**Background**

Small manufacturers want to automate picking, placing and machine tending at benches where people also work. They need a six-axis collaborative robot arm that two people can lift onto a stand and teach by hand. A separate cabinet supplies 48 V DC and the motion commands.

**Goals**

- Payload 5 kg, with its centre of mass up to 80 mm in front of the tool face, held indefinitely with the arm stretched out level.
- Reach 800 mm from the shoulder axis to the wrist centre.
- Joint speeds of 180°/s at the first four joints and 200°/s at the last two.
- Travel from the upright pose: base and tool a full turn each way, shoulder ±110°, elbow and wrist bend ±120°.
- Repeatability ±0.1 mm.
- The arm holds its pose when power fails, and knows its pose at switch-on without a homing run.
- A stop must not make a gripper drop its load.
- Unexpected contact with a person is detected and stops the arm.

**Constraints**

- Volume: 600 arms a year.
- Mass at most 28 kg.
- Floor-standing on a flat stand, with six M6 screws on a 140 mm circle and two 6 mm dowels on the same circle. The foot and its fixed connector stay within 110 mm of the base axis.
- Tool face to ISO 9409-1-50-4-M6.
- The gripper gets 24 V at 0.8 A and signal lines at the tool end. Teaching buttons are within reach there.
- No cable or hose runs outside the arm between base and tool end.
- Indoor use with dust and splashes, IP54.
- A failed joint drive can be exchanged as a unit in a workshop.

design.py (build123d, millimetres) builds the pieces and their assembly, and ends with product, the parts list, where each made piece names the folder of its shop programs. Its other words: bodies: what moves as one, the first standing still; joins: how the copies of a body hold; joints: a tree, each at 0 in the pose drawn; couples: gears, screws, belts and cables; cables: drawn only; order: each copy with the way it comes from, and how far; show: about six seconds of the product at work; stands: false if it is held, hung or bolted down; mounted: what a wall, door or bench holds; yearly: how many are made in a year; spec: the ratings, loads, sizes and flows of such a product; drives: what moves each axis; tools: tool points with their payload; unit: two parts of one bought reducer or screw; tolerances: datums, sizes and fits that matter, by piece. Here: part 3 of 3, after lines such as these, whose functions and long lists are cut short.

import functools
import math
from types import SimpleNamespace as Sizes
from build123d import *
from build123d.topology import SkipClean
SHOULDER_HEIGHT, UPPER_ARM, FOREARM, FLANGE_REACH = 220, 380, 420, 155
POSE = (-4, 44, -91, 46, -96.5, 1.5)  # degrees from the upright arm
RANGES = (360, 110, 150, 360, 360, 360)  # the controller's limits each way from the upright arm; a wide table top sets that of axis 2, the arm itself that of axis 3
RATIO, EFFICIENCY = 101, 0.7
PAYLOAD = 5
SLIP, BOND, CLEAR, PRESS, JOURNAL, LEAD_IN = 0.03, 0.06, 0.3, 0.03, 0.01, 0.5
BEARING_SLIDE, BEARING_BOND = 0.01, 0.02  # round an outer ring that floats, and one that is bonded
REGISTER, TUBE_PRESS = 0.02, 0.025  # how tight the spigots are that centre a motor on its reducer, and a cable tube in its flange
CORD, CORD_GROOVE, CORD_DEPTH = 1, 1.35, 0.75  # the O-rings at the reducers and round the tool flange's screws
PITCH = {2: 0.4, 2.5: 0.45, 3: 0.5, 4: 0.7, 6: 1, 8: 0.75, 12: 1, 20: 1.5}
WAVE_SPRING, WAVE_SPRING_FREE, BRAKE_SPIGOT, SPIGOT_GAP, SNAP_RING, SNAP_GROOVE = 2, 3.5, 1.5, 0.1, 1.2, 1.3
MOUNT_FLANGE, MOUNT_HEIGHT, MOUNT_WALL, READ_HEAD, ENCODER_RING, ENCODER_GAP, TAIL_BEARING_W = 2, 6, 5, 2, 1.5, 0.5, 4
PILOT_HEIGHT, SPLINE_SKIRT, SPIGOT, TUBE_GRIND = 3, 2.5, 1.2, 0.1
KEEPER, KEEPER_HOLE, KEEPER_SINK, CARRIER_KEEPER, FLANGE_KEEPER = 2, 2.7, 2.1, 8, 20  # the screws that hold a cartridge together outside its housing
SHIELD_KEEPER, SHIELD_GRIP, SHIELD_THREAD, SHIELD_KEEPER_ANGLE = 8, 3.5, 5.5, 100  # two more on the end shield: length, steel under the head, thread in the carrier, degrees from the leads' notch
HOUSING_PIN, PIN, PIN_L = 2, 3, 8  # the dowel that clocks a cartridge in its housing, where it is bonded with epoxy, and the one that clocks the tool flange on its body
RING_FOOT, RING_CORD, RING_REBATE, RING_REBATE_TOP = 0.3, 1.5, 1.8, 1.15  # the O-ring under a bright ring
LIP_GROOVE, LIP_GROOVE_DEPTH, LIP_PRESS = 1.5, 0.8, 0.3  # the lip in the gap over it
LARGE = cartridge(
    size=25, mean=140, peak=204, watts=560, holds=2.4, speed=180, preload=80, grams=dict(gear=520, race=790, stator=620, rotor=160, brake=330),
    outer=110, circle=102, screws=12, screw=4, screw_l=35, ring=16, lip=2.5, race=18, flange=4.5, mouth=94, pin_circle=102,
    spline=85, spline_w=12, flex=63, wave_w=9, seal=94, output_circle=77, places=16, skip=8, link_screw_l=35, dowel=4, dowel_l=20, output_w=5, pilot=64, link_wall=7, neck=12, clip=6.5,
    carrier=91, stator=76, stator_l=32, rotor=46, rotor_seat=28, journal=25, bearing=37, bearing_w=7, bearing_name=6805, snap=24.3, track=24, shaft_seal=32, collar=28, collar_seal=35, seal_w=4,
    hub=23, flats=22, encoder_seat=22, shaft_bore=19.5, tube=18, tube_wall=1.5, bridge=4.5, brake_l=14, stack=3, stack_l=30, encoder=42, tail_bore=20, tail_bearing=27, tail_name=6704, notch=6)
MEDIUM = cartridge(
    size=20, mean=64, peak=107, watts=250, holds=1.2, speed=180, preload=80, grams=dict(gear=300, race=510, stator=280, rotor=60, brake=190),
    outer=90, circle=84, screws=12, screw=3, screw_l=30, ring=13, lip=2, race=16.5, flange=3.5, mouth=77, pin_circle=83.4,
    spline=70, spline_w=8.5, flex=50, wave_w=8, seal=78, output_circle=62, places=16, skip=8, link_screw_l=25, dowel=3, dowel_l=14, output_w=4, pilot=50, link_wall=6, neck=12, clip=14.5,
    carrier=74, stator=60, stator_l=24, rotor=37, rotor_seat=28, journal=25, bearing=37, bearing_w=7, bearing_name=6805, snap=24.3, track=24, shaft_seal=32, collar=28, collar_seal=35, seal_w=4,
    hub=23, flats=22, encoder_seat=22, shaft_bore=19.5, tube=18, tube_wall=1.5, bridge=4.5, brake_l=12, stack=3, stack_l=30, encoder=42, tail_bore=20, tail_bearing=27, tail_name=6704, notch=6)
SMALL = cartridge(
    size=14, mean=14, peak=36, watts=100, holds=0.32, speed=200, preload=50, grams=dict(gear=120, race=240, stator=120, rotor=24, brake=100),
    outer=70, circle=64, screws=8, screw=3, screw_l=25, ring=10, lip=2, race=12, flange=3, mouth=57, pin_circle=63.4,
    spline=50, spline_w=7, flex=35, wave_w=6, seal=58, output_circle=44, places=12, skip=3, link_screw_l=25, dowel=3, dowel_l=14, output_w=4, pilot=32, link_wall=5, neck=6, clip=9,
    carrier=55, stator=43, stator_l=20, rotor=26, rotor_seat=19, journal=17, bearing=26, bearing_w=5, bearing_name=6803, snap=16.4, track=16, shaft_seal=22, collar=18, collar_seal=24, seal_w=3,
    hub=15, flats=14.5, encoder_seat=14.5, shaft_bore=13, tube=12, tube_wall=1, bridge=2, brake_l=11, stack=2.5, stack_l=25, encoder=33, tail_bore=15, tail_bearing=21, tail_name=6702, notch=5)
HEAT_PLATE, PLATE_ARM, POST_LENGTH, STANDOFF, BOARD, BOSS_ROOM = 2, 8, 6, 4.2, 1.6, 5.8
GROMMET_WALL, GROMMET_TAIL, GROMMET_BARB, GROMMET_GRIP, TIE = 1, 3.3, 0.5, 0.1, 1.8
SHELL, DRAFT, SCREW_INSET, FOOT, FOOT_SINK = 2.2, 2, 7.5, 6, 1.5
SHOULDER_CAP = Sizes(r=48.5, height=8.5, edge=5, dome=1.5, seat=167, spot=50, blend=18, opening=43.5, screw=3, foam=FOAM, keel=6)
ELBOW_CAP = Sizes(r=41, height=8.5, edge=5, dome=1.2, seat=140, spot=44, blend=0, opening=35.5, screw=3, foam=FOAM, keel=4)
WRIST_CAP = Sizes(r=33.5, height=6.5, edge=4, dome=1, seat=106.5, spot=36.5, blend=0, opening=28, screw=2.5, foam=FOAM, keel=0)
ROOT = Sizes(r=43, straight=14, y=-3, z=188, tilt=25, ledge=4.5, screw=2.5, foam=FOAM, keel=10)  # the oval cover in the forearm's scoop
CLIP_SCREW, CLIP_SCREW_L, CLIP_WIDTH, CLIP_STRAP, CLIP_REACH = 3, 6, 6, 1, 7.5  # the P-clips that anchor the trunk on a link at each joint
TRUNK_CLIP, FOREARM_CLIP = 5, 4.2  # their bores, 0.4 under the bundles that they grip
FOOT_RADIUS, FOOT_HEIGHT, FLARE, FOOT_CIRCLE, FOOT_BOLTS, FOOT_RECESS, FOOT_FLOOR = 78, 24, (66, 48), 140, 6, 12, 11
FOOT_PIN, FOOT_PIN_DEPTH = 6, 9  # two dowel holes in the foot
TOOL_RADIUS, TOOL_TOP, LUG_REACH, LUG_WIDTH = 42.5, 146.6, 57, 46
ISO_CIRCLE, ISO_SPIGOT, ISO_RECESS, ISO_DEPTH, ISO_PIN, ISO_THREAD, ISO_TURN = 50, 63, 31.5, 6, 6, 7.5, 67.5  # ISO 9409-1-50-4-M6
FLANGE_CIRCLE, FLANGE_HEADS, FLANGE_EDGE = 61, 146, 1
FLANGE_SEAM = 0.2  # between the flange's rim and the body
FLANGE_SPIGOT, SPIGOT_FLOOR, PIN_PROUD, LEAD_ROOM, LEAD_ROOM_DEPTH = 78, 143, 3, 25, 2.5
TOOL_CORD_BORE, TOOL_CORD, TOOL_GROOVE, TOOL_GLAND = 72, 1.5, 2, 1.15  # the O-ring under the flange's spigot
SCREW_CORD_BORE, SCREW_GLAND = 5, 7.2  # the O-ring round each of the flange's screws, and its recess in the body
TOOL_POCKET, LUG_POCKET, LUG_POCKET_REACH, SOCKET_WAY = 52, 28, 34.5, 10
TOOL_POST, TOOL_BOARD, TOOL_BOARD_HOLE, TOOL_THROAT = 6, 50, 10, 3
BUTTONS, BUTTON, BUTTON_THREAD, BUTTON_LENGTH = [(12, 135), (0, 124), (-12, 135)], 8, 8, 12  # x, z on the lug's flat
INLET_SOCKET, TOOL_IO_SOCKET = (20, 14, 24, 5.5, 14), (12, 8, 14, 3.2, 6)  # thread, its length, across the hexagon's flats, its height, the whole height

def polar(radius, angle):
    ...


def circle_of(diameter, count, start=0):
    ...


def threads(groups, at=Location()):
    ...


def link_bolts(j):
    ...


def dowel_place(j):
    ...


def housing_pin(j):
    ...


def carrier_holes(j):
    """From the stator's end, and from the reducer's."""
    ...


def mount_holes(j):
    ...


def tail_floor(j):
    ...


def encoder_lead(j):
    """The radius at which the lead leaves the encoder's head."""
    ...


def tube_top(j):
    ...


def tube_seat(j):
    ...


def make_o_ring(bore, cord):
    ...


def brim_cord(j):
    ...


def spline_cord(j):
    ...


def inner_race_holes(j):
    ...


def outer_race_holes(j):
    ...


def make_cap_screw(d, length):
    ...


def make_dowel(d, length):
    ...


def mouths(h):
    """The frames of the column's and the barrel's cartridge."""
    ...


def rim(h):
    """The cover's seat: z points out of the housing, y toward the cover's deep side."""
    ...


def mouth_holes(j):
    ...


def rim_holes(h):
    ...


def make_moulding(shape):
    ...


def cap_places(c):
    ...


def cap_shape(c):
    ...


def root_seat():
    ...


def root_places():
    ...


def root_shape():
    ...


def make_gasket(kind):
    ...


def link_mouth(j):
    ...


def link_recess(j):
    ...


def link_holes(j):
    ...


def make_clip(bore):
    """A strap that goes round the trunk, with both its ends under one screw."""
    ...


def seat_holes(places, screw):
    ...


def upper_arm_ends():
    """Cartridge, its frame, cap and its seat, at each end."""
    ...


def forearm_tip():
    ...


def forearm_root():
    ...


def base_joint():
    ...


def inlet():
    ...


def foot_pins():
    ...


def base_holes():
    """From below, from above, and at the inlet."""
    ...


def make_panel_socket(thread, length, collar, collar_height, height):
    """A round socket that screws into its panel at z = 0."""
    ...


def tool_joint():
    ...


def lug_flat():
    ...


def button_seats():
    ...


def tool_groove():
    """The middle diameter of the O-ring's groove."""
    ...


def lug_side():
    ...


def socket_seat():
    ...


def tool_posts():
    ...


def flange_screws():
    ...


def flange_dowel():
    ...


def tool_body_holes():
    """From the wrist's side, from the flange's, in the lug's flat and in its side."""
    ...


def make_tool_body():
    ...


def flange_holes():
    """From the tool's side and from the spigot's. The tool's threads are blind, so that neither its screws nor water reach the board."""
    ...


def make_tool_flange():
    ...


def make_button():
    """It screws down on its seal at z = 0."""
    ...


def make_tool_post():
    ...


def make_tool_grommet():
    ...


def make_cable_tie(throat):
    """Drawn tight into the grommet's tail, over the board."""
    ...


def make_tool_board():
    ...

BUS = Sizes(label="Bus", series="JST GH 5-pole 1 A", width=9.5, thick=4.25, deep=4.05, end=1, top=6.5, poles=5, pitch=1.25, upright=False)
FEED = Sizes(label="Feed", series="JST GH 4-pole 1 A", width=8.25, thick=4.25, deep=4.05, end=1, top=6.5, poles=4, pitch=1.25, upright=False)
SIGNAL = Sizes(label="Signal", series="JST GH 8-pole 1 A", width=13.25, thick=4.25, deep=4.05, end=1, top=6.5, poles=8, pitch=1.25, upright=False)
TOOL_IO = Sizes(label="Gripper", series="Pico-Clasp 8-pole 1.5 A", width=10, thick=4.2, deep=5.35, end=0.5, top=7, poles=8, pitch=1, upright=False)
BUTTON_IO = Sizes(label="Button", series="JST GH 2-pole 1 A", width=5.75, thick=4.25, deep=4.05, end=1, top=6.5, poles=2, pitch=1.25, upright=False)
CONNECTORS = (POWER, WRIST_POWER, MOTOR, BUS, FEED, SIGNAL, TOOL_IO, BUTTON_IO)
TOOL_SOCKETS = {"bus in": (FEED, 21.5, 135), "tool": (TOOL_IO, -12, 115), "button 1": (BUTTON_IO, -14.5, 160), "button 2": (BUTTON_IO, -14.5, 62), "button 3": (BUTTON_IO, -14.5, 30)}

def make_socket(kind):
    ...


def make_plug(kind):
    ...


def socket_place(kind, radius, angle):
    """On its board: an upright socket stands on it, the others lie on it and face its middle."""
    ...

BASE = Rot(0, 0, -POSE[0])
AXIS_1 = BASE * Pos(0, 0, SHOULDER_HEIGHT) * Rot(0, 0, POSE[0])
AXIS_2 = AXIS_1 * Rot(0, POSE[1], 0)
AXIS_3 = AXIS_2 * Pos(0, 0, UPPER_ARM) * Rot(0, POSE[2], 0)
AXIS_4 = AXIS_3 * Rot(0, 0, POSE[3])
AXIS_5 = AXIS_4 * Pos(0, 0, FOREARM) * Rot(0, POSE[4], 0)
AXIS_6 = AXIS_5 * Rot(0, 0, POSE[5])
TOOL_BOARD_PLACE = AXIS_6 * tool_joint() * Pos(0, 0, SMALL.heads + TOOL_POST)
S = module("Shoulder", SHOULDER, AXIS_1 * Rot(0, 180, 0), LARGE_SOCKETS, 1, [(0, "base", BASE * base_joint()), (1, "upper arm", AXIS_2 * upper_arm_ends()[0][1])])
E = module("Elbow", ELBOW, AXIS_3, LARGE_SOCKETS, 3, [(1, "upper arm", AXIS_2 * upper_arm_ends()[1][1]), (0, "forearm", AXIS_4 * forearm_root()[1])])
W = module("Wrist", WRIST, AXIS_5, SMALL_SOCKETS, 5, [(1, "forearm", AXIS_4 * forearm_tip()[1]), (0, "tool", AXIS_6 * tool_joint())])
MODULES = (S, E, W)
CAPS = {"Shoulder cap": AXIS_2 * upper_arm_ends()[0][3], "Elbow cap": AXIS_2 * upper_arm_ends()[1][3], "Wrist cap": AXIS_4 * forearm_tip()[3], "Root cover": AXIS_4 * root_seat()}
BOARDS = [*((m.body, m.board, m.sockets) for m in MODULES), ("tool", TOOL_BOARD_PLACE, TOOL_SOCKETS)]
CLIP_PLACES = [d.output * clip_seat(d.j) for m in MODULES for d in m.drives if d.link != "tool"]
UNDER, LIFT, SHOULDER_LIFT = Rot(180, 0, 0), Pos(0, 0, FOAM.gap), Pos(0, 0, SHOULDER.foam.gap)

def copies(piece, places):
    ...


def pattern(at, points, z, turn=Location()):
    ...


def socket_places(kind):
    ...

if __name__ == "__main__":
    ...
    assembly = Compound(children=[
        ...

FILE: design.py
        *copies(make_plug(BUS), socket_places(BUS)),  # Bus plug
        *copies(make_socket(FEED), socket_places(FEED)),  # Feed socket
        *copies(make_plug(FEED), socket_places(FEED)),  # Feed plug
        *copies(make_socket(SIGNAL), socket_places(SIGNAL)),  # Signal socket
        *copies(make_plug(SIGNAL), socket_places(SIGNAL)),  # Signal plug
        *copies(make_socket(TOOL_IO), socket_places(TOOL_IO)),  # Gripper socket
        *copies(make_plug(TOOL_IO), socket_places(TOOL_IO)),  # Gripper plug
        *copies(make_socket(BUTTON_IO), socket_places(BUTTON_IO)),  # Button socket
        *copies(make_plug(BUTTON_IO), socket_places(BUTTON_IO)),  # Button plug
        *copies(make_clip(TRUNK_CLIP), CLIP_PLACES[:3]),  # Trunk clip
        *copies(make_clip(FOREARM_CLIP), CLIP_PLACES[3:]),  # Forearm clip
        *copies(make_cap_screw(CLIP_SCREW, CLIP_SCREW_L), [at * Pos(0, 0, 2 * CLIP_STRAP) for at in CLIP_PLACES]),  # Clip screw with thread lock

        CAPS["Shoulder cap"] * LIFT * make_moulding(cap_shape(SHOULDER_CAP)),  # Shoulder cap-1
        CAPS["Shoulder cap"] * make_gasket(SHOULDER_CAP),  # Shoulder cap gasket-1
        *copies(make_cap_screw(SHOULDER_CAP.screw, 10), pattern(CAPS["Shoulder cap"] * LIFT, cap_places(SHOULDER_CAP), SHELL)),  # Shoulder cap screw with nylon patch
        CAPS["Elbow cap"] * LIFT * make_moulding(cap_shape(ELBOW_CAP)),  # Elbow cap-1
        CAPS["Elbow cap"] * make_gasket(ELBOW_CAP),  # Elbow cap gasket-1
        *copies(make_cap_screw(ELBOW_CAP.screw, 10), pattern(CAPS["Elbow cap"] * LIFT, cap_places(ELBOW_CAP), SHELL)),  # Elbow cap screw with nylon patch
        CAPS["Wrist cap"] * LIFT * make_moulding(cap_shape(WRIST_CAP)),  # Wrist cap-1
        CAPS["Wrist cap"] * make_gasket(WRIST_CAP),  # Wrist cap gasket-1
        *copies(make_cap_screw(WRIST_CAP.screw, 10), pattern(CAPS["Wrist cap"] * LIFT, cap_places(WRIST_CAP), SHELL)),  # Wrist cap screw with nylon patch
        CAPS["Root cover"] * LIFT * make_moulding(root_shape()),  # Root cover-1
        CAPS["Root cover"] * make_gasket(ROOT),  # Root cover gasket-1
        *copies(make_cap_screw(ROOT.screw, 10), pattern(CAPS["Root cover"] * LIFT, root_places(), SHELL)),  # Root cover screw with nylon patch

        AXIS_6 * make_tool_body(),  # Tool body-1
        AXIS_6 * make_tool_flange(),  # Tool flange-1

        AXIS_6 * Pos(0, 0, SPIGOT_FLOOR - TOOL_GLAND / 2) * make_o_ring(TOOL_CORD_BORE, TOOL_CORD),  # Flange O-ring-1
        *copies(make_o_ring(SCREW_CORD_BORE, CORD), pattern(AXIS_6, flange_screws(), SPIGOT_FLOOR - CORD_DEPTH / 2)),  # Flange screw O-ring
        *copies(make_dowel(PIN, PIN_L), pattern(AXIS_6, flange_dowel(), SPIGOT_FLOOR + PIN_PROUD - PIN_L)),  # Flange dowel
        *copies(make_cap_screw(4, 10), pattern(AXIS_6, flange_screws(), FLANGE_HEADS)),  # Flange screw with thread lock
        *copies(make_button(), pattern(AXIS_6 * button_seats(), BUTTONS, 0)),  # Button
        AXIS_6 * socket_seat() * make_panel_socket(*TOOL_IO_SOCKET),  # Tool socket-1
        *copies(make_tool_post(), pattern(TOOL_BOARD_PLACE, tool_posts(), -TOOL_POST)),  # Tool post
        TOOL_BOARD_PLACE * make_tool_board(),  # Tool board-1
        TOOL_BOARD_PLACE * make_tool_grommet(),  # Tool grommet-1
        TOOL_BOARD_PLACE * make_cable_tie(TOOL_THROAT),  # Tool cable tie-1
        *copies(make_cap_screw(2.5, 5), pattern(TOOL_BOARD_PLACE, tool_posts(), BOARD)),  # Tool board screw with thread lock
    ])


# ================================================================ the product
def spot(at, *point):
    return [round(v, 3) for v in (at * Pos(*point)).position]


def toward(at, *way):
    return [round(v, 6) for v in (at * Pos(Vector(*way).normalized())).position - at.position]


def named(name, count, first=0):
    return [f"{name}-{first + k + 1}" for k in range(count)]


def of(d, name, count=1):
    """The copies of a piece in one drive."""
    return named(f"{d.label} {name}", count, (d.copy - 1) * count)


def put(names, at, travel, way=(0, 0, 1)):
    return {"put": names, "from": toward(at, *way), "travel": travel}


def made(name, material, finish, tapped=(), **more):
    return {name: {"folder": name.lower().replace(" ", "_"), "material": material, "finish": finish, **({"threads": list(tapped)} if tapped else {}), **more}}


def bought(name, what, material, finish, grams, **more):
    return {name: {"bought": what, "material": material, "finish": finish, "grams": grams, **more}}


def screw(name, d, length, finish="blackened steel"):
    return {name: {"bought": f"ISO4762 M{d}x{length}", "finish": finish}}


def male(d, length):
    return [{"male": True, "d": d, "pitch": PITCH[d], "from": [0, 0, 0], "to": [0, 0, -length]}]


# The castings come from the foundry heat treated to T6
CAST, BAR, STEEL, MILD, MOULDED, SEAL, SPONGE = "aluminium A356", "aluminium 6061-T6", "alloy steel 42CrMo4", "steel C45", "PC-ABS", "rubber NBR", "foam"
WHITE, BLUE, BLUE_RUBBER, BRIGHT = "white paint", "#0a6fd0 plastic", "#0a6fd0 rubber", "aluminium"
DOWN = (0, 0, -1)


def grommet_pieces(label, hole, throat):
    return {**bought(f"{label} grommet", f"slit strain relief grommet for a {hole} mm hole, throat {throat}", SEAL, "black rubber", hole / 15),
            **bought(f"{label} cable tie", f"cable tie {TIE} mm", "PA6", "white plastic", 0.1, flexible=True)}


def module_pieces(m):
    j, h, n = m.j, m.h, m.label
    reducer = f"strain wave reducer unit, hat type, size {j.size}, ratio {RATIO}, with crossed roller output bearing, lip seal and O-rings between its rings; input bore {j.hub} H6 with two flats"
    motor = f"frameless servo motor {j.stator} x {j.stator_l}, 48 V {j.watts} W, with thermistor"
    brake = f"spring-applied brake {j.holds} N m, coil 48 V 6 W; hub bore {j.hub} H6 with two flats"
    encoder = f"dual absolute magnetic encoder {j.encoder} mm, 3.3 V, 19 bit, with non-volatile turn counter"
    tail = f"thin-section ball bearing {j.tail_name} ZZ, {j.tail_bore} x {j.tail_bearing} x {TAIL_BEARING_W}"
    tapped = [t for at in mouths(h) for t in threads(mouth_holes(j), at)] + threads(rim_holes(h), rim(h))
    return {
        **made(f"{n} housing", CAST, WHITE, tapped), **made(f"{n} cover", MOULDED, BLUE), **made(f"{n} cover gasket", SPONGE, BLUE_RUBBER), **made(f"{n} heat plate", "aluminium 5052-H32", BRIGHT),
        **made(f"{n} motor carrier", BAR, BRIGHT, threads(carrier_holes(j)[0])), **made(f"{n} end shield", MILD, "blackened steel"), **made(f"{n} motor shaft", STEEL, "steel"),
        **made(f"{n} encoder mount", BAR, BRIGHT, threads(mount_holes(j))), **made(f"{n} output flange", MILD, "blackened steel"), **made(f"{n} cable tube", "stainless steel 304", "steel"),
        **made(f"{n} tail cap", BAR, BRIGHT),
        **bought(f"{n} flexspline", reducer, STEEL, "steel", round(0.33 * j.grams["gear"])), **bought(f"{n} circular spline", reducer, STEEL, "steel", round(0.42 * j.grams["gear"])),
        **bought(f"{n} wave generator", reducer, STEEL, "steel", round(0.25 * j.grams["gear"])),
        **bought(f"{n} crossed roller outer ring", reducer, "bearing steel 100Cr6", "steel", round(0.66 * j.grams["race"]), threads=threads(outer_race_holes(j))),
        **bought(f"{n} crossed roller inner ring", reducer, "bearing steel 100Cr6", "steel", round(0.34 * j.grams["race"]), threads=threads(inner_race_holes(j))),
        **bought(f"{n} output seal", reducer, SEAL, "black rubber", j.size // 6),
        **bought(f"{n} stator", motor, "copper", "copper", j.grams["stator"]), **bought(f"{n} rotor", motor, "mild steel S235", "blackened steel", j.grams["rotor"]),
        **bought(f"{n} brake", brake, "mild steel S235", "zinc steel", round(0.88 * j.grams["brake"])), **bought(f"{n} brake disc", brake, "mild steel S235", "blackened steel", round(0.12 * j.grams["brake"])),
        **bought(f"{n} encoder head", encoder, "FR4", "green plastic", j.encoder // 5), **bought(f"{n} motor encoder ring", encoder, "stainless steel 430", "blackened steel", j.encoder // 2),
        **bought(f"{n} output encoder ring", encoder, "stainless steel 430", "blackened steel", j.encoder // 5),
        f"{n} bearing outer ring": {"bought": f"BEARING {j.bearing_name}"}, f"{n} bearing inner ring": {"bought": f"BEARING {j.bearing_name}"},
        **bought(f"{n} tail bearing outer ring", tail, "bearing steel 100Cr6", "steel", round(j.tail_bearing / 8, 1)),
        **bought(f"{n} tail bearing inner ring", tail, "bearing steel 100Cr6", "steel", round(j.tail_bore / 10, 1)),
        **bought(f"{n} snap ring", f"snap ring SW {j.journal} for a shaft, {SNAP_RING} thick", "spring steel", "blackened steel", j.journal / 25, flexible=True),
        **bought(f"{n} shaft seal", f"radial shaft seal {j.track} x {j.shaft_seal} x {j.seal_w} NBR", SEAL, "black rubber", 2),
        **bought(f"{n} collar seal", f"radial shaft seal {j.collar} x {j.collar_seal} x {j.seal_w} NBR", SEAL, "black rubber", 2),
        **bought(f"{n} gap seal", f"axial lip seal {j.outer} x {LIP_GROOVE} NBR, greased", SEAL, "grey rubber", round(j.outer / 150, 1)),
        f"{n} brim O-ring": {"bought": f"ORING {brim_cord(j)}x{CORD}"}, f"{n} spline O-ring": {"bought": f"ORING {spline_cord(j)}x{CORD}"}, f"{n} mouth O-ring": {"bought": f"ORING {j.outer}x{RING_CORD}"},
        **bought(f"{n} cable sleeve", f"polyamide cable bush, {j.tube - 2 * j.tube_wall:g} x 0.5 tube", "PA6", "black plastic", j.tube / 8),
        **grommet_pieces(n, h.board_hole, h.throat),
        **bought(f"{n} wave spring", f"bearing preload wave spring {j.bearing} mm, free height {WAVE_SPRING_FREE}, {j.preload} N at {WAVE_SPRING}", "spring steel", "steel", j.bearing / 25),
        **bought(f"{n} thermal pad", f"self-adhesive thermal gap pad {POST_LENGTH - HEAT_PLATE} mm, 3 W/mK", "silicone", "grey rubber", round(0.007 * math.prod(h.pad), 1)),
        f"{n} dowel": {"bought": f"ISO2338 {j.dowel}x{j.dowel_l}"}, f"{n} housing dowel": {"bought": f"ISO2338 {HOUSING_PIN}x{PIN_L}"},
        **screw(f"{n} housing screw", j.screw, j.screw_l), **screw(f"{n} link screw", j.screw, j.link_screw_l), **screw(f"{n} stack screw", j.stack, j.stack_l),
        **screw(f"{n} carrier screw with thread lock", KEEPER, CARRIER_KEEPER), **screw(f"{n} output screw with thread lock", KEEPER, FLANGE_KEEPER), **screw(f"{n} shield screw with thread lock", KEEPER, SHIELD_KEEPER),
        **screw(f"{n} encoder screw with thread lock", 2, 8), **screw(f"{n} plate screw with nylon patch", h.screw, 8), **screw(f"{n} cover screw with nylon patch", h.screw, 10)}


def cap_pieces(name, c):
    return {**made(name, MOULDED, BLUE), **made(f"{name} gasket", SPONGE, BLUE_RUBBER), **screw(f"{name} screw with nylon patch", c.screw, 10)}


def end_threads(j, at, cap, seat):
    return threads(link_holes(j), at) + threads(seat_holes(cap_places(cap), cap.screw), seat)


RINGS = ["Shoulder ring-1", "Shoulder ring-2", "Elbow pitch ring-1", "Elbow roll ring-1", "Wrist pitch ring-1", "Wrist roll ring-1"]
DRIVES = [(m, d) for m in MODULES for d in m.drives]
CHAIN = ["base", "shoulder", "upper arm", "elbow", "forearm", "wrist", "tool"]
LINKS = {"base": "Base-1", "upper arm": "Upper arm-1", "forearm": "Forearm-1", "tool": "@tool body"}
BOARD_COPIES = {"shoulder": "Large drive board-1", "elbow": "Large drive board-2", "wrist": "Small drive board-1", "tool": "Tool board-1"}
CLIPS = list(zip(named("Trunk clip", 3) + named("Forearm clip", 2), named("Clip screw with thread lock", 5), (d for _, d in DRIVES)))
# body, name on the board, kind, number of the copy, place
PLUGGED = [(body, name, kind, k + 1, at) for kind in CONNECTORS for k, (body, name, at) in enumerate(
    (body, name, at * socket_place(*place)) for body, at, sockets in BOARDS for name, place in sockets.items() if place[0] is kind)]


def connectors(body, part):
    return [f"{kind.label} {part}-{number}" for on, _, kind, number, _ in PLUGGED if on == body]


def cap_copies(name):
    return [f"{name}-1", f"{name} gasket-1", *named(f"{name} screw with nylon patch", 2)]


def bodies():
    held = {"base": [], "upper arm": ["Upper arm-1", *cap_copies("Shoulder cap"), *cap_copies("Elbow cap")], "forearm": ["Forearm-1", *cap_copies("Wrist cap"), *cap_copies("Root cover")],
            "tool": ["Tool body-1", "Tool flange-1", "Flange O-ring-1", "Flange dowel-1", "Tool socket-1", "Tool grommet-1", "Tool cable tie-1",
                     *named("Flange screw with thread lock", 4), *named("Flange screw O-ring", 4), *named("Button", 3), *named("Tool post", 3), *named("Tool board screw with thread lock", 3)]}
    for k, m in enumerate(MODULES):
        held[m.body] = [*(f"{m.label} {name}-1" for name in ("housing", "cover", "cover gasket", "heat plate", "grommet", "cable tie")), *named(f"{m.label} thermal pad", 2), *named(f"{m.label} cover screw with nylon patch", 3),
                        *named(f"{m.label} plate screw with nylon patch", 3), *named("Standoff", 3, 3 * k), *named("Board screw with nylon patch", 3, 3 * k)]
    for clip, clip_screw, d in CLIPS:
        held[d.link] += [clip, clip_screw]
    for body, board in BOARD_COPIES.items():
        held[body] += [board, *connectors(body, "socket"), *connectors(body, "plug")]
    for m, d in DRIVES:
        alone = ("motor carrier", "end shield", "encoder mount", "flexspline", "crossed roller outer ring", "output seal", "stator", "brake", "encoder head", "tail cap", "tail bearing outer ring",
                 "shaft seal", "wave spring", "brim O-ring", "mouth O-ring", "gap seal", "housing dowel")
        held[m.body] += [RINGS[d.number - 1], *(of(d, name)[0] for name in alone), *of(d, "bearing outer ring", 2), *of(d, "housing screw", d.j.screws), *of(d, "stack screw", 3),
                         *of(d, "encoder screw with thread lock", 3), *of(d, "carrier screw with thread lock", 2), *of(d, "shield screw with thread lock", 2)]
        alone = ("output flange", "cable tube", "cable sleeve", "collar seal", "spline O-ring", "circular spline", "crossed roller inner ring", "output encoder ring", "tail bearing inner ring",
                 "dowel", "output screw with thread lock")
        held[d.link] += [*(of(d, name)[0] for name in alone), *of(d, "link screw", len(link_bolts(d.j)))]
        held[f"rotor {d.number}"] = [*(of(d, name)[0] for name in ("motor shaft", "rotor", "wave generator", "brake disc", "motor encoder ring", "snap ring")), *of(d, "bearing inner ring", 2)]
    return held


def joins():
    pairs = [("stator", "motor carrier", "glue"), ("rotor", "motor shaft", "glue"), ("motor encoder ring", "motor shaft", "glue"), ("cable tube", "output flange", "press"), ("output encoder ring", "cable tube", "glue"), ("cable sleeve", "cable tube", "glue"),
             ("wave generator", "motor shaft", "press"), ("brake disc", "motor shaft", "press"), ("shaft seal", "motor carrier", "press"), ("dowel", "output flange", "press"), ("collar seal", "output flange", "press"),
             ("tail bearing inner ring", "output encoder ring", "press"), ("tail bearing outer ring", "tail cap", "glue")]
    listed = [[*of(d, a), *of(d, b), how] for _, d in DRIVES for a, b, how in pairs]
    listed += [[ring, *of(d, "motor shaft"), "press"] for _, d in DRIVES for ring in of(d, "bearing inner ring", 2)]
    listed += [[of(d, "bearing outer ring", 2)[1], *of(d, "end shield"), "glue"] for _, d in DRIVES]
    listed += [[*of(d, "housing dowel"), f"{m.label} housing-1", "glue"] for m, d in DRIVES]
    listed += [[*of(d, "gap seal"), RINGS[d.number - 1], "glue"] for _, d in DRIVES]
    listed += [[f"{label} cable tie-1", f"{label} grommet-1", "tie"] for label in (*(m.label for m in MODULES), "Tool")]
    listed += [[f"{m.label} grommet-1", f"{m.label} heat plate-1", "press"] for m in MODULES] + [["Tool grommet-1", "Tool board-1", "press"]]
    listed += [[post, f"{m.label} heat plate-1", "press"] for k, m in enumerate(MODULES) for post in named("Standoff", 3, 3 * k)]
    listed += [[f"{kind.label} socket-{number}", BOARD_COPIES[body], "solder"] for body, _, kind, number, _ in PLUGGED]
    listed += [[f"{kind.label} plug-{number}", f"{kind.label} socket-{number}", "press"] for _, _, kind, number, _ in PLUGGED]
    listed += [[pad, f"{m.label} heat plate-1", "glue"] for m in MODULES for pad in named(f"{m.label} thermal pad", 2)]
    return listed + [["Flange dowel-1", "Tool body-1", "press"]]


def joints():
    frames = (AXIS_1, AXIS_2, AXIS_3, AXIS_4, AXIS_5, AXIS_6)
    listed = []
    for (m, d), at, angle, limit in zip(DRIVES, frames, POSE, RANGES):
        axis = toward(at, 0, 0, 1) if d.side == "column" else toward(at, 0, 1, 0)
        listed.append({"name": f"axis {d.number}", "type": "hinge", "on": CHAIN[d.number - 1], "moves": CHAIN[d.number], "at": spot(d.fixed, 0, 0, 0), "axis": axis, "range": [-limit - angle, limit - angle]})
        listed.append({"name": f"motor {d.number}", "type": "hinge", "on": m.body, "moves": f"rotor {d.number}", "at": spot(d.fixed, 0, 0, d.j.front_bearing), "axis": axis})
    return listed


def tolerances():
    """The registers that keep the reducers, motors, encoders, links and tools on their axes, and the lengths that set the encoders' gaps and the seals' squeeze."""
    own = Location()

    def sheet(face, register, *features, at=own):
        """The face that the piece seats on and its register, each by a diameter and a level."""
        return {"general": "ISO 2768-mK", "datums": [spot(at, 0, diameter / 2, z) for diameter, z in (face, register)], "features": list(features)}

    def fit(diameter, z, size, zone=None, at=own):
        return {"at": spot(at, 0, diameter / 2, z), "size": size, "ra": 1.6, **({"position": zone} if zone else {})}

    def level(diameter, z, within=0.05, at=own):
        return {"at": spot(at, 0, diameter / 2, z), "place": within}

    def flat(x, z):
        return {"at": [x, 0, z], "place": 0.03}

    def pin(place, z, zone, at=own):
        return {"at": spot(at, *place, z), "position": zone}

    listed = {}
    for m in MODULES:
        j, n, hub = m.j, m.label, m.j.encoder + 2 * MOUNT_WALL
        rear = j.rear_bearing + j.bearing_w
        mouth = [feature for at in mouths(m.h) for feature in (fit(j.outer, j.seat / 2, "H7" if j.outer <= 100 else "H8", at=at), level(j.outer + 3, 0, at=at), pin(*housing_pin(j), j.seat - 2, 0.045, at))]
        listed[f"{n} housing"] = sheet((j.mouth + 1, j.seat), (j.outer, j.seat / 2), *mouth, at=mouths(m.h)[0])
        listed[f"{n} motor carrier"] = sheet((j.spline + 2, j.brim_foot), (j.spline + REGISTER, j.brim_foot + 0.7), fit(j.spline + REGISTER, j.brim_foot + 0.7, "js6"),
                                             fit(j.bearing + BEARING_SLIDE, j.front_bearing + 2, "JS6", 0.02), fit(j.stator, j.shield_top + 2, "H6", 0.02),
                                             fit(j.shaft_seal, j.shaft_seal_foot + 1, "H8", 0.05), level(j.bearing - 2, j.spring_foot + WAVE_SPRING, 0.1),
                                             level(j.carrier + 1, j.seat), level(j.stack_circle, j.shield_top), pin(*housing_pin(j), j.seat + 1, 0.03))
        listed[f"{n} end shield"] = sheet((j.stack_circle, j.shield_top), (j.stator + REGISTER, j.shield_top + 1), fit(j.stator + REGISTER, j.shield_top + 1, "js6"),
                                          fit(j.bearing + BEARING_BOND, j.rear_bearing + 2, "JS6", 0.02), level(j.bearing - 1.5, rear), level(j.stack_circle, j.brake_top))
        listed[f"{n} motor shaft"] = sheet((j.journal + 1, rear), (j.journal + JOURNAL, rear - 2), *(fit(j.journal + JOURNAL, z, "js5") for z in (rear - 2, j.front_bearing + 2)),
                                           fit(j.hub + PRESS, j.wave_top - 2, "js5", 0.01), fit(j.hub + PRESS, j.brake_top - 4, "js5", 0.025), fit(j.track, j.shaft_seal_foot + 2, "h8", 0.02),
                                           fit(j.rotor_seat - BOND, j.rotor_top - 2, "js6", 0.02), fit(j.encoder_seat - BOND, j.shaft_foot + 1.5, "js6", 0.02),
                                           *(flat(side * j.flats / 2, z) for side in (1, -1) for z in (j.wave_top - 2, j.brake_top - 4)),
                                           level(j.journal + 1, j.front_bearing), level((j.hub + j.encoder_seat) / 2, j.brake_foot - 0.5))
        listed[f"{n} encoder mount"] = sheet((j.stack_circle, j.brake_foot), (j.encoder + 2 * SPIGOT - SLIP, j.brake_foot + 0.4), fit(j.encoder + 2 * SPIGOT - SLIP, j.brake_foot + 0.4, "h7"),
                                             fit(hub - SLIP, j.brake_foot - MOUNT_FLANGE - 2, "h7", 0.03), level(j.encoder + MOUNT_WALL, j.brake_foot - MOUNT_HEIGHT))
        listed[f"{n} tail cap"] = sheet((j.encoder, j.tail), (hub, j.tail + 1), fit(hub, j.tail + 1, "H7"), fit(j.tail_bearing + BEARING_BOND, j.tail - 2, "JS6", 0.02),
                                        level(j.tail_bearing - 1, tail_floor(j)))
        listed[f"{n} output flange"] = sheet((j.pilot + 2, j.output), (j.pilot - SLIP, j.output + 1), fit(j.pilot - SLIP, j.output + 1, "h7"), fit(j.spline, j.spline_top - 1, "H7"),
                                             fit(j.collar_seal, j.spline_top + 2, "H8", 0.05), fit(tube_seat(j), tube_top(j) - 3, "JS6", 0.025),
                                             level(j.spline - 1, j.spline_top), pin(*dowel_place(j), j.output - 1, 0.03))
        listed[f"{n} cable tube"] = sheet((j.tube - j.tube_wall, tube_top(j)), (j.tube - TUBE_GRIND, tube_top(j) - 3), fit(j.tube - TUBE_GRIND, tube_top(j) - 3, "js5", 0.02))
    for ring, (_, d) in zip(RINGS, DRIVES):
        j = d.j
        listed[ring[:-2]] = sheet((j.outer - 1, j.race_top), (j.outer, j.race_top / 2), fit(j.outer, j.race_top / 2, "H8"), level(j.outer + RING_REBATE, RING_REBATE_TOP), level(j.spline + 7, j.ring))
    seats = {"Base": [(LARGE, base_joint())], "Upper arm": [end[:2] for end in upper_arm_ends()], "Forearm": [forearm_root(), forearm_tip()[:2]], "Tool body": [(SMALL, tool_joint())]}
    for name, ends in seats.items():
        features = [feature for j, at in ends for feature in (fit(j.pilot, j.output + 2, "H7", at=at), pin(*dowel_place(j), j.output + 2, 0.045, at), level(2 * link_recess(j) + 2, link_mouth(j), at=at))]
        j, at = ends[0]
        listed[name] = sheet((j.pilot + 3, j.output), (j.pilot, j.output + 2), *features, at=at)
    listed["Base"]["features"] += [{**pin(place, FOOT_PIN_DEPTH / 2, 0.1), "size": "H7"} for place in foot_pins()]
    listed["Tool body"]["features"] += [fit(FLANGE_SPIGOT, SPIGOT_FLOOR + 2, "H7", 0.03), level(TOOL_CORD_BORE - 3, SPIGOT_FLOOR, 0.03), level(tool_groove(), SPIGOT_FLOOR - TOOL_GLAND, 0.03),
                                        level(FLANGE_SPIGOT + 3, TOOL_TOP), pin(*flange_dowel(), SPIGOT_FLOOR - 2, 0.03),
                                        *(level(SCREW_CORD_BORE + CORD, SPIGOT_FLOOR - CORD_DEPTH, 0.03, Pos(place)) for place in flange_screws())]
    listed["Tool flange"] = sheet((TOOL_POCKET + 2, SPIGOT_FLOOR), (FLANGE_SPIGOT - SLIP, SPIGOT_FLOOR + 2), fit(FLANGE_SPIGOT - SLIP, SPIGOT_FLOOR + 2, "h7"), level(ISO_RECESS + 4, FLANGE_REACH),
                                  level(FLANGE_SPIGOT + 3, TOOL_TOP + FLANGE_SEAM), pin(*flange_dowel(), SPIGOT_FLOOR + 2, 0.03),
                                  fit(ISO_SPIGOT, FLANGE_REACH - 3, "h8", 0.03), fit(ISO_RECESS, FLANGE_REACH - 3, "H7", 0.03),
                                  {**pin(polar(ISO_CIRCLE / 2, ISO_TURN), FLANGE_REACH - 3, 0.05), "size": "H7"})
    return listed


def cartridge_order(d):
    """A drive is built on the bench, and is changed as a whole. Each bearing is pressed by its inner ring, and the shaft is backed at its far end.
    The end shield goes home against the wave spring on three guide pins that fill the stack screws' holes. Ram and pins stay until its two keepers are tight, at 0.3 N m;
    these hold it on its register through the presses and the turning over that follow, and stay in.
    The wave generator is pressed on while the shaft's rear end is bare, with the anvil on its shoulder; the brake's hub follows, with the anvil on the shaft's front end.
    The cable tube, the wave generator and the brake's hub are pressed wet with retaining compound, which also fills the play at the flats.
    The tube is pressed by a split collar between its seat and its slits, and the sleeve is bonded in that end only.
    The output ring is bonded last, tail down, while 15 N push on the tube's end: the slits then spring back, and keep the tail bearing free of play."""
    def step(way, *names):
        return put([copy for name in names for copy in (of(d, name) if isinstance(name, str) else name)], d.fixed, 120, (0, 0, way))

    front, rear = zip(of(d, "bearing outer ring", 2), of(d, "bearing inner ring", 2))
    shaft, shield, output, encoder = (f"{name} {d.number}" for name in ("shaft", "shield", "output", "encoder"))
    return [{"group": shaft, "steps": [{"put": of(d, "motor shaft")}, step(1, "rotor"), step(1, front)]},
            {"group": shield, "steps": [{"put": of(d, "end shield")}, step(-1, rear)]},
            {"group": output, "steps": [{"put": of(d, "output flange")}, step(-1, "collar seal"), step(-1, "cable tube"), step(1, "cable sleeve"), step(1, "dowel")]},
            {"group": encoder, "steps": [{"put": of(d, "tail cap")}, step(1, "tail bearing outer ring", "tail bearing inner ring"), step(1, "encoder head"), step(1, "output encoder ring")]},
            {"group": f"drive {d.number}", "steps": [
                {"put": of(d, "motor carrier")}, step(-1, "stator"), step(-1, "wave spring"), step(-1, [f"@{shaft}"]), step(-1, [f"@{shield}"]), step(-1, of(d, "shield screw with thread lock", 2)), step(-1, "snap ring"),
                step(1, "shaft seal"), step(1, "brim O-ring"), step(1, "flexspline", "circular spline", "wave generator", "crossed roller outer ring", "crossed roller inner ring", "output seal"),
                step(-1, of(d, "carrier screw with thread lock", 2)), step(-1, "brake", "brake disc"), step(-1, "encoder mount"), step(-1, of(d, "stack screw", 3)),
                step(1, "spline O-ring"), step(1, [f"@{output}"]), step(1, "output screw with thread lock"),
                step(-1, "motor encoder ring"), step(-1, [f"@{encoder}"]), step(-1, of(d, "encoder screw with thread lock", 3))]}]


def grommet_order(label, at):
    """When plate and board are fast and all plugs are through them."""
    return [put([f"{label} grommet-1"], at, 15), {"put": [f"{label} cable tie-1"], "in_place": "tied"}]


def board_order(body):
    on_board = dict((b, at) for b, at, _ in BOARDS)[body]
    return {"group": f"{body} board", "steps": [{"put": [BOARD_COPIES[body]]}, put(connectors(body, "socket"), on_board, 15)]}


def plug_order(body):
    """A lying plug is lowered in front of its socket and pushed home."""
    def way(kind, at):
        out, up = ([round(length * v, 3) for v in toward(at, *along)] for length, along in ((kind.deep - 0.7, (0, 0, 1)), (25, (0, -1, 0))))
        return [out] if kind.upright else [out, up]

    return [{"put": [f"{kind.label} plug-{number}"], "path": way(kind, at)} for on, _, kind, number, at in PLUGGED if on == body]


def module_order(m):
    steps = [{"put": [f"{m.label} housing-1"]}]
    for d in m.drives:
        steps += [put(of(d, "housing dowel"), d.fixed, 30), put([f"@drive {d.number}"], d.fixed, 130), put(of(d, "mouth O-ring"), d.fixed, 50), put([RINGS[d.number - 1]], d.fixed, 50),
                  put(of(d, "housing screw", d.j.screws), d.fixed, 60), put(of(d, "gap seal"), d.fixed, 50)]
    return [*(step for d in m.drives for step in cartridge_order(d)), {"group": m.body, "steps": steps}]


def electrics_order(k, m):
    """The harness is drawn in link by link while the housings are open; plate and board then go on over its plugs, which pass their open holes one by one."""
    plate = {"group": f"{m.body} plate", "steps": [{"put": [f"{m.label} heat plate-1"]}, put(named("Standoff", 3, 3 * k), m.rim, 15, DOWN)]}
    return [plate, board_order(m.body), put([f"@{m.body} plate"], m.rim, 40), put(named(f"{m.label} plate screw with nylon patch", 3), m.rim, 30),
            put(named(f"{m.label} thermal pad", 2), m.rim, 30), put([f"@{m.body} board"], m.rim, 30), put(named("Board screw with nylon patch", 3, 3 * k), m.rim, 30), *grommet_order(m.label, m.rim)]


def close_order(name, at, screws):
    return [put([f"{name} gasket-1"], at, 40), put([f"{name}-1"], at, 45), put(named(f"{name} screw with nylon patch", screws), at, 50)]


def tool_body_order():
    """The flange's dowel is pressed in on the bench, with the body flat on the anvil, so that no force goes through the wrist's bearings."""
    return {"group": "tool body", "steps": [{"put": ["Tool body-1"]}, put(["Flange dowel-1"], AXIS_6, 15)]}


def order():
    steps = [step for m in MODULES for step in module_order(m)] + [tool_body_order(), board_order("tool"), {"put": ["Base-1"]}, put(["Inlet socket-1"], BASE * inlet(), 30)]
    for m, d in DRIVES:
        steps += [put([f"@{m.body}"], d.output, 60, DOWN) if d.copy == 1 else put([LINKS[d.link]], d.output, 60), put(of(d, "link screw", len(link_bolts(d.j))), d.output, 100)]
    steps += [step for k, m in enumerate(MODULES) for step in electrics_order(k, m)]
    steps += [put([name], d.output, 60) for *names, d in CLIPS for name in names]
    steps += [put(named("Button", 3), AXIS_6 * lug_flat(), 25), put(["Tool socket-1"], AXIS_6 * lug_side(), 20), put(named("Tool post", 3), AXIS_6, 30),
              put(["@tool board"], AXIS_6, 30), *grommet_order("Tool", AXIS_6), *(step for body in BOARD_COPIES for step in plug_order(body)), put(named("Tool board screw with thread lock", 3), AXIS_6, 30),
              put(["Flange O-ring-1", *named("Flange screw O-ring", 4)], AXIS_6, 15), put(["Tool flange-1"], AXIS_6, 20), put(named("Flange screw with thread lock", 4), AXIS_6, 25), put(["Base plate-1"], BASE, 15, DOWN), put(named("Base plate screw with thread lock", 3), BASE, 15, DOWN)]
    return steps + [step for m in MODULES for step in close_order(f"{m.label} cover", m.rim, 3)] + [step for name, at in CAPS.items() for step in close_order(name, at, 2)]


# ---------------------------------------------------------------- harness
# diameter of the runs to shoulder, elbow and wrist; finish; the place in each run's bundle
TRUNK = {"plus": ((2.4, 2.4, 1.8), "red rubber", ((0.75, 1.2), (0.75, 1.2), (1, 0.9))), "minus": ((2.4, 2.4, 1.8), "black rubber", ((0.75, -1.2), (0.75, -1.2), (1, -0.9))),
         "bus": ((2.6, 2.6, 2.6), "green rubber", ((-1.4, 0), (-1.4, 0), (-1, 0)))}
# the bundle's way from clip to clip, as places and directions: in the base from the inlet, about axis 1; then along the upper arm and the forearm
BASE_RUN = [((50, 2, 67), (-1, 0.25, 0)), ((20, 25, 65), (-0.8, 0.6, -0.15)), ((-11, 31, 52), (-0.8, -0.3, -0.55))]
UPPER_ARM_RUN = [((-11, -130, 41), (0.4, -0.35, 0.85)), ((0, -135, 100), (0, 0, 1)), ((0, -130, 190), (0, 0.1, 1)), ((0, -120, 290), (0, 0.1, 1)), ((7, -113, 345), (0.4, 0.35, 0.85))]
FOREARM_RUN = [((7, -32, 157), (-0.3, -0.75, 0.6)), ((0, -60, 187), (0, -0.6, 0.8)), ((0, -85, 228), (0, -0.35, 1)), ((-2, -95, 290), (-0.05, 0, 1)), ((-12, -94, 365), (-0.15, 0.1, 1)),
               ((-14, -89, 392), (0, 0.3, 1))]
LOOPS, ARCH, BEND = {LARGE.size: 31, MEDIUM.size: 26, SMALL.size: 24}, 10.5, 3.1  # a service loop's radius, that of the arch into it, and a lead's least bend in diameters
# diameter of the motor's, the encoder's, the brake's and the thermistor's lead
LEADS = {"shoulder": (3.8, 2.4, 1.4, 0.9), "elbow": (3.2, 2.4, 1.4, 0.9), "wrist": (2.4, 2, 1.2, 0.9)}
# each button's two cores, about the tool board, from its back to a plug of its own; the plug goes in first, and turns freely while the button is screwed home
BUTTON_CORE, BUTTON_RUNS = 0.8, [[((11, -31, -1), (0, 1, 0)), ((10, -23, 3), (0.3, 1, 0.6)), ((17, -16.5, 4.5), (0.85, 0.5, 0)), ((22.1, -10.8, 3.7), (0, 1, -0.1))],
                                 [((0, -40.5, -10.5), (0, 1, 1)), ((0, -33, -1.5), (0, 1, 1)), ((-8.5, -24, 3.7), (-0.8, 0.6, 0))],
                                 [((-11, -31, -1), (0.2, 1, 0)), ((-11, -23, 2), (-0.6, 0.8, 0.3)), ((-19.9, -13.5, 3.7), (0, 1, 0))]]
TOOL_CORE = 0.9  # four loose cores of fine strands pass through axis 6, where the length to twist in is short


def via(body, at, point, way):
    return [body, spot(at, *point), toward(at, *way)]


def backward(points):
    return [[body, point, [-v for v in way]] for body, point, way in reversed(points)]


def to_plug(body, name, d, beside=0.0):
    """Up through the grommet in the middle of a board, and over in an arch into a plug."""
    at, sockets = next((at, sockets) for on, at, sockets in BOARDS if on == body)
    kind, radius, angle = sockets[name]
    throat, under = next(((m.h.throat, POST_LENGTH) for m in MODULES if m.body == body), (TOOL_THROAT, 0))
    at, room, tail, bend = at * Rot(0, 0, angle), (throat - d) / 2 - 0.1, BOARD + GROMMET_TAIL, BEND * d
    lane, half = beside * min(room / 3, 1), bend / math.sqrt(2)
    if kind.upright:
        foot, end, crest = BOARD + kind.top, radius, radius - bend
        down = [(crest + half, foot + half, -45), (end, foot, -90)]
    else:
        foot, end, level = tail, radius - kind.top, BOARD + kind.thick / 2
        dip = math.acos((bend + level - tail) / bend / 2)
        crest = end - 2 * bend * math.sin(dip)
        down = [((crest + end) / 2, (tail + bend + level) / 2, -math.degrees(dip)), (end, level, 0)]
    start = min(math.sqrt(room ** 2 - lane ** 2), crest - bend)
    level_run = [start + bend, crest] if crest > start + bend + 0.2 else [crest]
    over = [(start + bend - half, foot + half, 45), *((x, foot + bend, 0) for x in level_run), *down]
    rise = [via(body, at, (start, lane, z), (0, 0, 1)) for z in sorted({-under - GROMMET_WALL, tail, foot})]
    drift = (beside - lane) / (end - start)
    return rise + [via(body, at, (x, lane + drift * (x - start), z), (run, drift * run * (x < end), climb)) for x, z, slope in over for run, climb in [polar(1, slope)]]


def past_tail(m, y=0.0):
    """Out of the column's sleeve and toward the board, clear of the other drive's tail cap."""
    return via(m.body, m.drives[1].fixed, (10, y, m.j.tube_end - 12), (1, 0, -0.6))


def service_loop(m, d):
    """The bundle's middle, from the housing through the joint's sleeve, in an arch and three quarters of a slack turn round it, and through the link's clip."""
    j, at, r = d.j, d.output * Rot(0, 0, 360 * d.j.clip / d.j.places), LOOPS[d.j.size]
    clip, level = j.output_circle / 2 - CLIP_REACH, j.heads + CLIP_STRAP + (FOREARM_CLIP if d.link == "forearm" else TRUNK_CLIP) / 2
    top, swing = j.neck_top + ARCH, (r ** 2 - ARCH ** 2) / r / 2
    out = at * Rot(0, 0, 270 + math.degrees(math.atan2(swing, ARCH)))
    arch = [via(d.link, out, (ARCH - x, 0, j.neck_top + z), (z, 0, x)) for x, z in (polar(ARCH, a) for a in (0, 45, 90))]
    arch += [via(d.link, out, (ARCH + x, y - swing, top), (y, -x, 0)) for x, y in (polar(swing, a) for a in (45, 0))]
    turn = [via(d.link, at * Rot(0, 0, angle), (r, 0, level + (top - level) * share), (0, -1, slope)) for angle, share, slope in ((270, 1, 0), (180, 0.85, -0.1), (90, 0.5, -0.2))]
    return [via(m.body, d.fixed, (0, 0, j.tube_end), (0, 0, 1)), *arch, *turn, *(via(d.link, at, (clip, side * CLIP_WIDTH / 2, level), (0, -1, 0)) for side in (1, -1))]


def in_bundle(middle, place):
    """One wire, which keeps its place beside the bundle's middle."""
    across, wire = Vector(middle[0][2]).cross(Vector(1, 1, 1)), []
    for body, point, way in middle:
        across = (across - Vector(way) * across.dot(Vector(way))).normalized()
        wire.append([body, [round(v, 3) for v in Vector(point) + across * place[0] + Vector(way).cross(across) * place[1]], way])
    return wire

def trunk(wire):
    sizes, finish, places = TRUNK[wire]
    name, runs = "bus" if wire == "bus" else "power", []
    links = [(BASE * base_joint(), BASE_RUN), (AXIS_2, UPPER_ARM_RUN), (AXIS_4, FOREARM_RUN)]
    for before, m, (at, rows), d, place in zip((None, *MODULES), MODULES, links, sizes, places):
        start = service_loop(before, before.drives[1]) if before else [via("base", BASE * inlet(), (0, 0, -INLET_SOCKET[1]), DOWN)]
        middle = (backward([past_tail(E)]) if before is E else []) + start + [via(m.drives[0].link, at, *row) for row in rows] + backward(service_loop(m, m.drives[0]))
        outlet = backward(to_plug(before.body, f"{name} out", d, 1.5 * place[1])) if before else []
        runs.append({"d": d, "finish": finish, "through": outlet + in_bundle(middle, place) + to_plug(m.body, f"{name} in", d, 1.5 * place[1])})
    return runs


def drive_leads(m, d):
    j, (motor, signal, brake, heat) = d.j, LEADS[m.body]
    notch, side = j.stack_circle / 2 + 0.5, j.notch / 2 - 0.8

    def from_stator(y):
        return [via(m.body, d.fixed, (j.stator / 2 - 0.3, y, j.shield_top + j.notch - 0.8), (1, 0, -1.1)), via(m.body, d.fixed, (notch, y, j.shield_top - 7), DOWN),
                via(m.body, d.fixed, (notch, y, j.brake_foot - MOUNT_FLANGE), DOWN)]

    leads = [(motor, "orange rubber", from_stator(0), "motor", 0), (heat, "white rubber", from_stator(-side), "feedback", -2),
             (brake, "yellow rubber", [via(m.body, d.fixed, (notch, side, z), DOWN) for z in (j.brake_foot + 1, j.brake_foot - MOUNT_FLANGE)], "feedback", 2),
             (signal, "grey rubber", [via(m.body, d.fixed, (encoder_lead(j), 0, j.tail), DOWN)], "feedback", 0)]
    return [{"d": size, "finish": finish, "through": start + to_plug(m.body, f"{d.side} {name}", size, beside)} for size, finish, start, name, beside in leads]


def tool_leads():
    board, drive, leads = TOOL_BOARD_PLACE, W.drives[1], []

    def plug(name):
        return via("tool", board * socket_place(*TOOL_SOCKETS[name]), (0, 0, TOOL_SOCKETS[name][0].top), DOWN)

    for k, place in enumerate(circle_of(5, FEED.poles)):
        beside = FEED.pitch * (k - 1.5)
        inside = [via("wrist", drive.fixed, (*place, SMALL.tube_end), DOWN), past_tail(W, -beside), *to_plug("wrist", "bus out", TOOL_CORE, beside)]
        leads.append((TOOL_CORE, "green rubber", backward(inside) + to_plug("tool", "bus in", TOOL_CORE, beside)))
    leads += [(1.6, "grey rubber", [via("tool", AXIS_6 * socket_seat(), (0, 0, -TOOL_IO_SOCKET[1]), DOWN), via("tool", board, (12.5, -27, -0.3), (-0.6, 0.4, 0.7)), plug("tool")])]
    for k, (place, way) in enumerate(zip(BUTTONS, BUTTON_RUNS), 1):
        middle = [via("tool", AXIS_6 * button_seats(), (*place, -BUTTON_LENGTH), DOWN), *(via("tool", board, *row) for row in way), plug(f"button {k}")]
        leads += [(BUTTON_CORE, "blue rubber", in_bundle(middle, (side * BUTTON_IO.pitch / 2, 0))) for side in (1, -1)]
    return [{"d": d, "finish": finish, "through": run} for d, finish, run in leads]


def work(turn, shoulder, elbow, roll, seconds):
    angles = (turn, shoulder, elbow, 0, -180 - shoulder - elbow, roll)
    return {"move": {f"axis {k + 1}": angle - POSE[k] for k, angle in enumerate(angles)}, "seconds": seconds}


product = {
    "name": "Six-axis collaborative robot arm",
    "yearly": 600,
    "pieces": {
        **made("Base", CAST, WHITE, threads(base_holes()[0]) + threads(base_holes()[2], inlet()) + threads(link_holes(LARGE), base_joint())), **made("Base plate", "aluminium 5052-H32", BRIGHT), "Base plate screw with thread lock": {"bought": "ISO7380 M3x8"},
        **bought("Inlet socket", "panel connector M20 x 1.5, 8-pole: 48 V 25 A, earth, CAN, enable, brake and standby supplies", "brass C360", "nickel", 45, threads=male(*INLET_SOCKET[:2])),
        **made("Upper arm", CAST, WHITE, [t for end in upper_arm_ends() for t in end_threads(*end)]),
        **made("Forearm", CAST, WHITE, end_threads(*forearm_tip()) + threads(seat_holes(root_places(), ROOT.screw), root_seat()) + threads(link_holes(MEDIUM), forearm_root()[1])),
        **bought("Trunk clip", f"P-clip for a {TRUNK_CLIP} mm bundle, {CLIP_WIDTH} wide, M{CLIP_SCREW}", "PA6", "black plastic", 0.3),
        **bought("Forearm clip", f"P-clip for a {FOREARM_CLIP} mm bundle, {CLIP_WIDTH} wide, M{CLIP_SCREW}", "PA6", "black plastic", 0.3), **screw("Clip screw with thread lock", CLIP_SCREW, CLIP_SCREW_L),
        **module_pieces(S), **module_pieces(E), **module_pieces(W),
        **{name: piece for ring in RINGS for name, piece in made(ring[:-2], BAR, "polished aluminium").items()},
        **cap_pieces("Shoulder cap", SHOULDER_CAP), **cap_pieces("Elbow cap", ELBOW_CAP), **cap_pieces("Wrist cap", WRIST_CAP), **cap_pieces("Root cover", ROOT),
        **made("Large drive board", "FR4", "green plastic"), **made("Small drive board", "FR4", "green plastic"), **made("Tool board", "FR4", "green plastic"),
        "Standoff": {"bought": f"STANDOFF M3x{POST_LENGTH}"}, **screw("Board screw with nylon patch", 3, 6), **screw("Tool board screw with thread lock", 2.5, 5), **screw("Flange screw with thread lock", 4, 10, "zinc steel"),
        **{name: piece for kind in CONNECTORS for part in ("socket", "plug") for name, piece in
           bought(f"{kind.label} {part}", f"keyed {part} {kind.series}", "PA6", "yellow plastic" if kind.upright else "white plastic", 1 if kind.upright else 0.2).items()},
        **made("Tool body", BAR, BRIGHT, [t for group, at in zip(tool_body_holes()[1:], (Location(), lug_flat(), socket_seat())) for t in threads(group, at)]),
        **made("Tool flange", BAR, BRIGHT, threads(flange_holes()[0])),
        **grommet_pieces("Tool", TOOL_BOARD_HOLE, TOOL_THROAT),
        "Flange O-ring": {"bought": f"ORING {TOOL_CORD_BORE}x{TOOL_CORD}"}, "Flange screw O-ring": {"bought": f"ORING {SCREW_CORD_BORE}x{CORD}"}, "Flange dowel": {"bought": f"ISO2338 {PIN}x{PIN_L}"},
        **bought("Button", "sealed push button M8 x 0.75 with slotted bezel and two leads, 24 V 50 mA", "stainless steel 304", "steel", 4, threads=male(BUTTON, BUTTON_THREAD)),
        **bought("Tool socket", "panel connector M12 x 1, 8-pole, 24 V 1.5 A", "brass C360", "nickel", 9, threads=male(*TOOL_IO_SOCKET[:2])),
        **bought("Tool post", f"hexagon spacer M2.5 x {TOOL_POST}, male and female", "brass C360", "nickel", 0.6,
                 threads=[*male(2.5, 4), {"male": False, "d": 2.5, "pitch": PITCH[2.5], "from": [0, 0, TOOL_POST], "to": [0, 0, 1]}]),
    },
    "bodies": bodies(),
    "joins": joins(),
    "joints": joints(),
    "couples": [{"follows": f"motor {d.number}", "drive": f"axis {d.number}", "ratio": RATIO if d.copy == 2 else -RATIO,
                 "between": of(d, "wave generator") + of(d, "circular spline" if d.copy == 2 else "flexspline"), "unit": True} for _, d in DRIVES],
    # rated: what the motor gives for good through its reducer, within the reducer's permitted mean torque; peak: the reducer's limit for starting and stopping
    "drives": [{"joint": f"axis {d.number}", "by": of(d, "stator") + of(d, "rotor"), "rated": d.j.rated, "peak": d.j.peak, "speed": d.j.speed, "brake": True} for _, d in DRIVES],
    "tools": [{"on": "Tool flange-1", "at": spot(AXIS_6, 0, 0, FLANGE_REACH), "payload_kg": PAYLOAD}],
    # Rails, all from the cabinet through the inlet, with one return in the black wire. The inlet's shell earths the base.
    #   Motors, 48 V, 5 A mean and 20 A peak: through the cabinet's fuse and two stop contactors; the red wire chains it through the three drive boards, with an 8 A slow fuse at each board's outlet.
    #   The cabinet's resistor takes what the motors feed back.
    #   Brakes, 48 V 0.75 A: through the cabinet's safety relay and a 1 A fuse, in the green cable; a 0.5 A fuse on each drive board.
    #   Standby, 48 V 0.8 A: through a 1 A fuse, in the green cable. A stop leaves it on, so the gripper keeps its load and the encoders their count.
    #   12 V 0.4 A, a step-down converter from the standby rail on each drive board: gate drivers. 3.3 V 0.4 A from it: encoders, controller and bus.
    #   24 V 1 A, a step-down converter on the tool board, fed from the standby rail through a 0.75 A fuse on the wrist's board and the green cores: the tool socket and its outputs.
    # Each of the six motors: a three-phase bridge with shunts on the drive board of its housing, by the orange cable.
    #   Rated and peak current: 14 and 23 A in the shoulder, 7 and 14 A in the elbow, 2 and 5 A in the wrist.
    # Each brake: between the brake rail and a low-side switch on the same board, by the yellow lead; a 28 V clamp empties its coil quickly.
    # Each dual encoder: the controller's SPI, by the grey cable. Each stator's thermistor: an analogue input, by the white lead.
    # Stop button: on the cabinet. Its relay drops the enable line, which cuts every gate driver's supply, and the brake rail, which closes every brake, and opens the contactors.
    # Brake release: a hold-to-run key on the cabinet puts the brake rail on while the contactors stay open, and the chosen axis is moved by hand.
    # Three buttons and the tool socket: inputs and outputs of the tool board. All four boards share one CAN FD bus in the green cable
    # At each joint the trunk twists only between the grommet on the housing's board and the clip on the link, along the sleeve and a slack loop round it.
    # From the base's clip to the inlet, and from clip to clip in a link, it lies still.
    "cables": [*(run for wire in TRUNK for run in trunk(wire)), *(lead for m, d in DRIVES for lead in drive_leads(m, d)), *tool_leads()],
    # Tightened with medium thread lock, which also seals the threads, to 3.6 N m (M4) and 1.7 N m (M3) in the joints; it cures before the arm is closed.
    # Screws through the blue mouldings' feet, and those of the heat plates and drive boards close under them, are bought with a nylon patch to DIN 267-28 and go in dry.
    # A patch alone takes up to 0.43 N m, so none of them is tightened to a fixed torque. A driver with seat detection runs each in at 60 rpm and measures its running torque,
    # until that rises by more than 0.002 N m a degree. That is the seat: a moulding's foot has then bottomed, and its gasket is squeezed from 2 to 1.3 mm (the shoulder cover's from 3 to 1.8).
    #   Seating torque, on top of the running torque measured there: 0.06 N m (M3) and 0.03 N m (M2.5) on the feet, which keeps the PC-ABS under 15 MPa; 0.3 N m on plates and boards.
    #   A screw that reaches 0.6 N m before its seat, or seats more than 0.3 mm above its depth, is rejected and replaced.
    "order": order(),
    "tolerances": tolerances(),
    "show": [work(-30, 1, -110, -180, 1.4), work(-30, -10, -120, -180, 0.6), work(-30, 1, -110, -180, 0.6), work(80, -45, -52, 190, 2.2), work(80, -50, -60, 190, 0.6), work(80, -45, -52, 190, 0.6),
             {"move": {f"axis {d.number}": 0 for _, d in DRIVES}, "seconds": 1.8}],
    "stands": False,
    "mounted": ["Base-1"],
    "spec": {"grams": 25000, "volts": 48, "watts": 200, "ip": 54, "mates": [["Tool flange-1", "PCD 50"], ["Base-1", f"PCD {FOOT_CIRCLE}"]]},
}
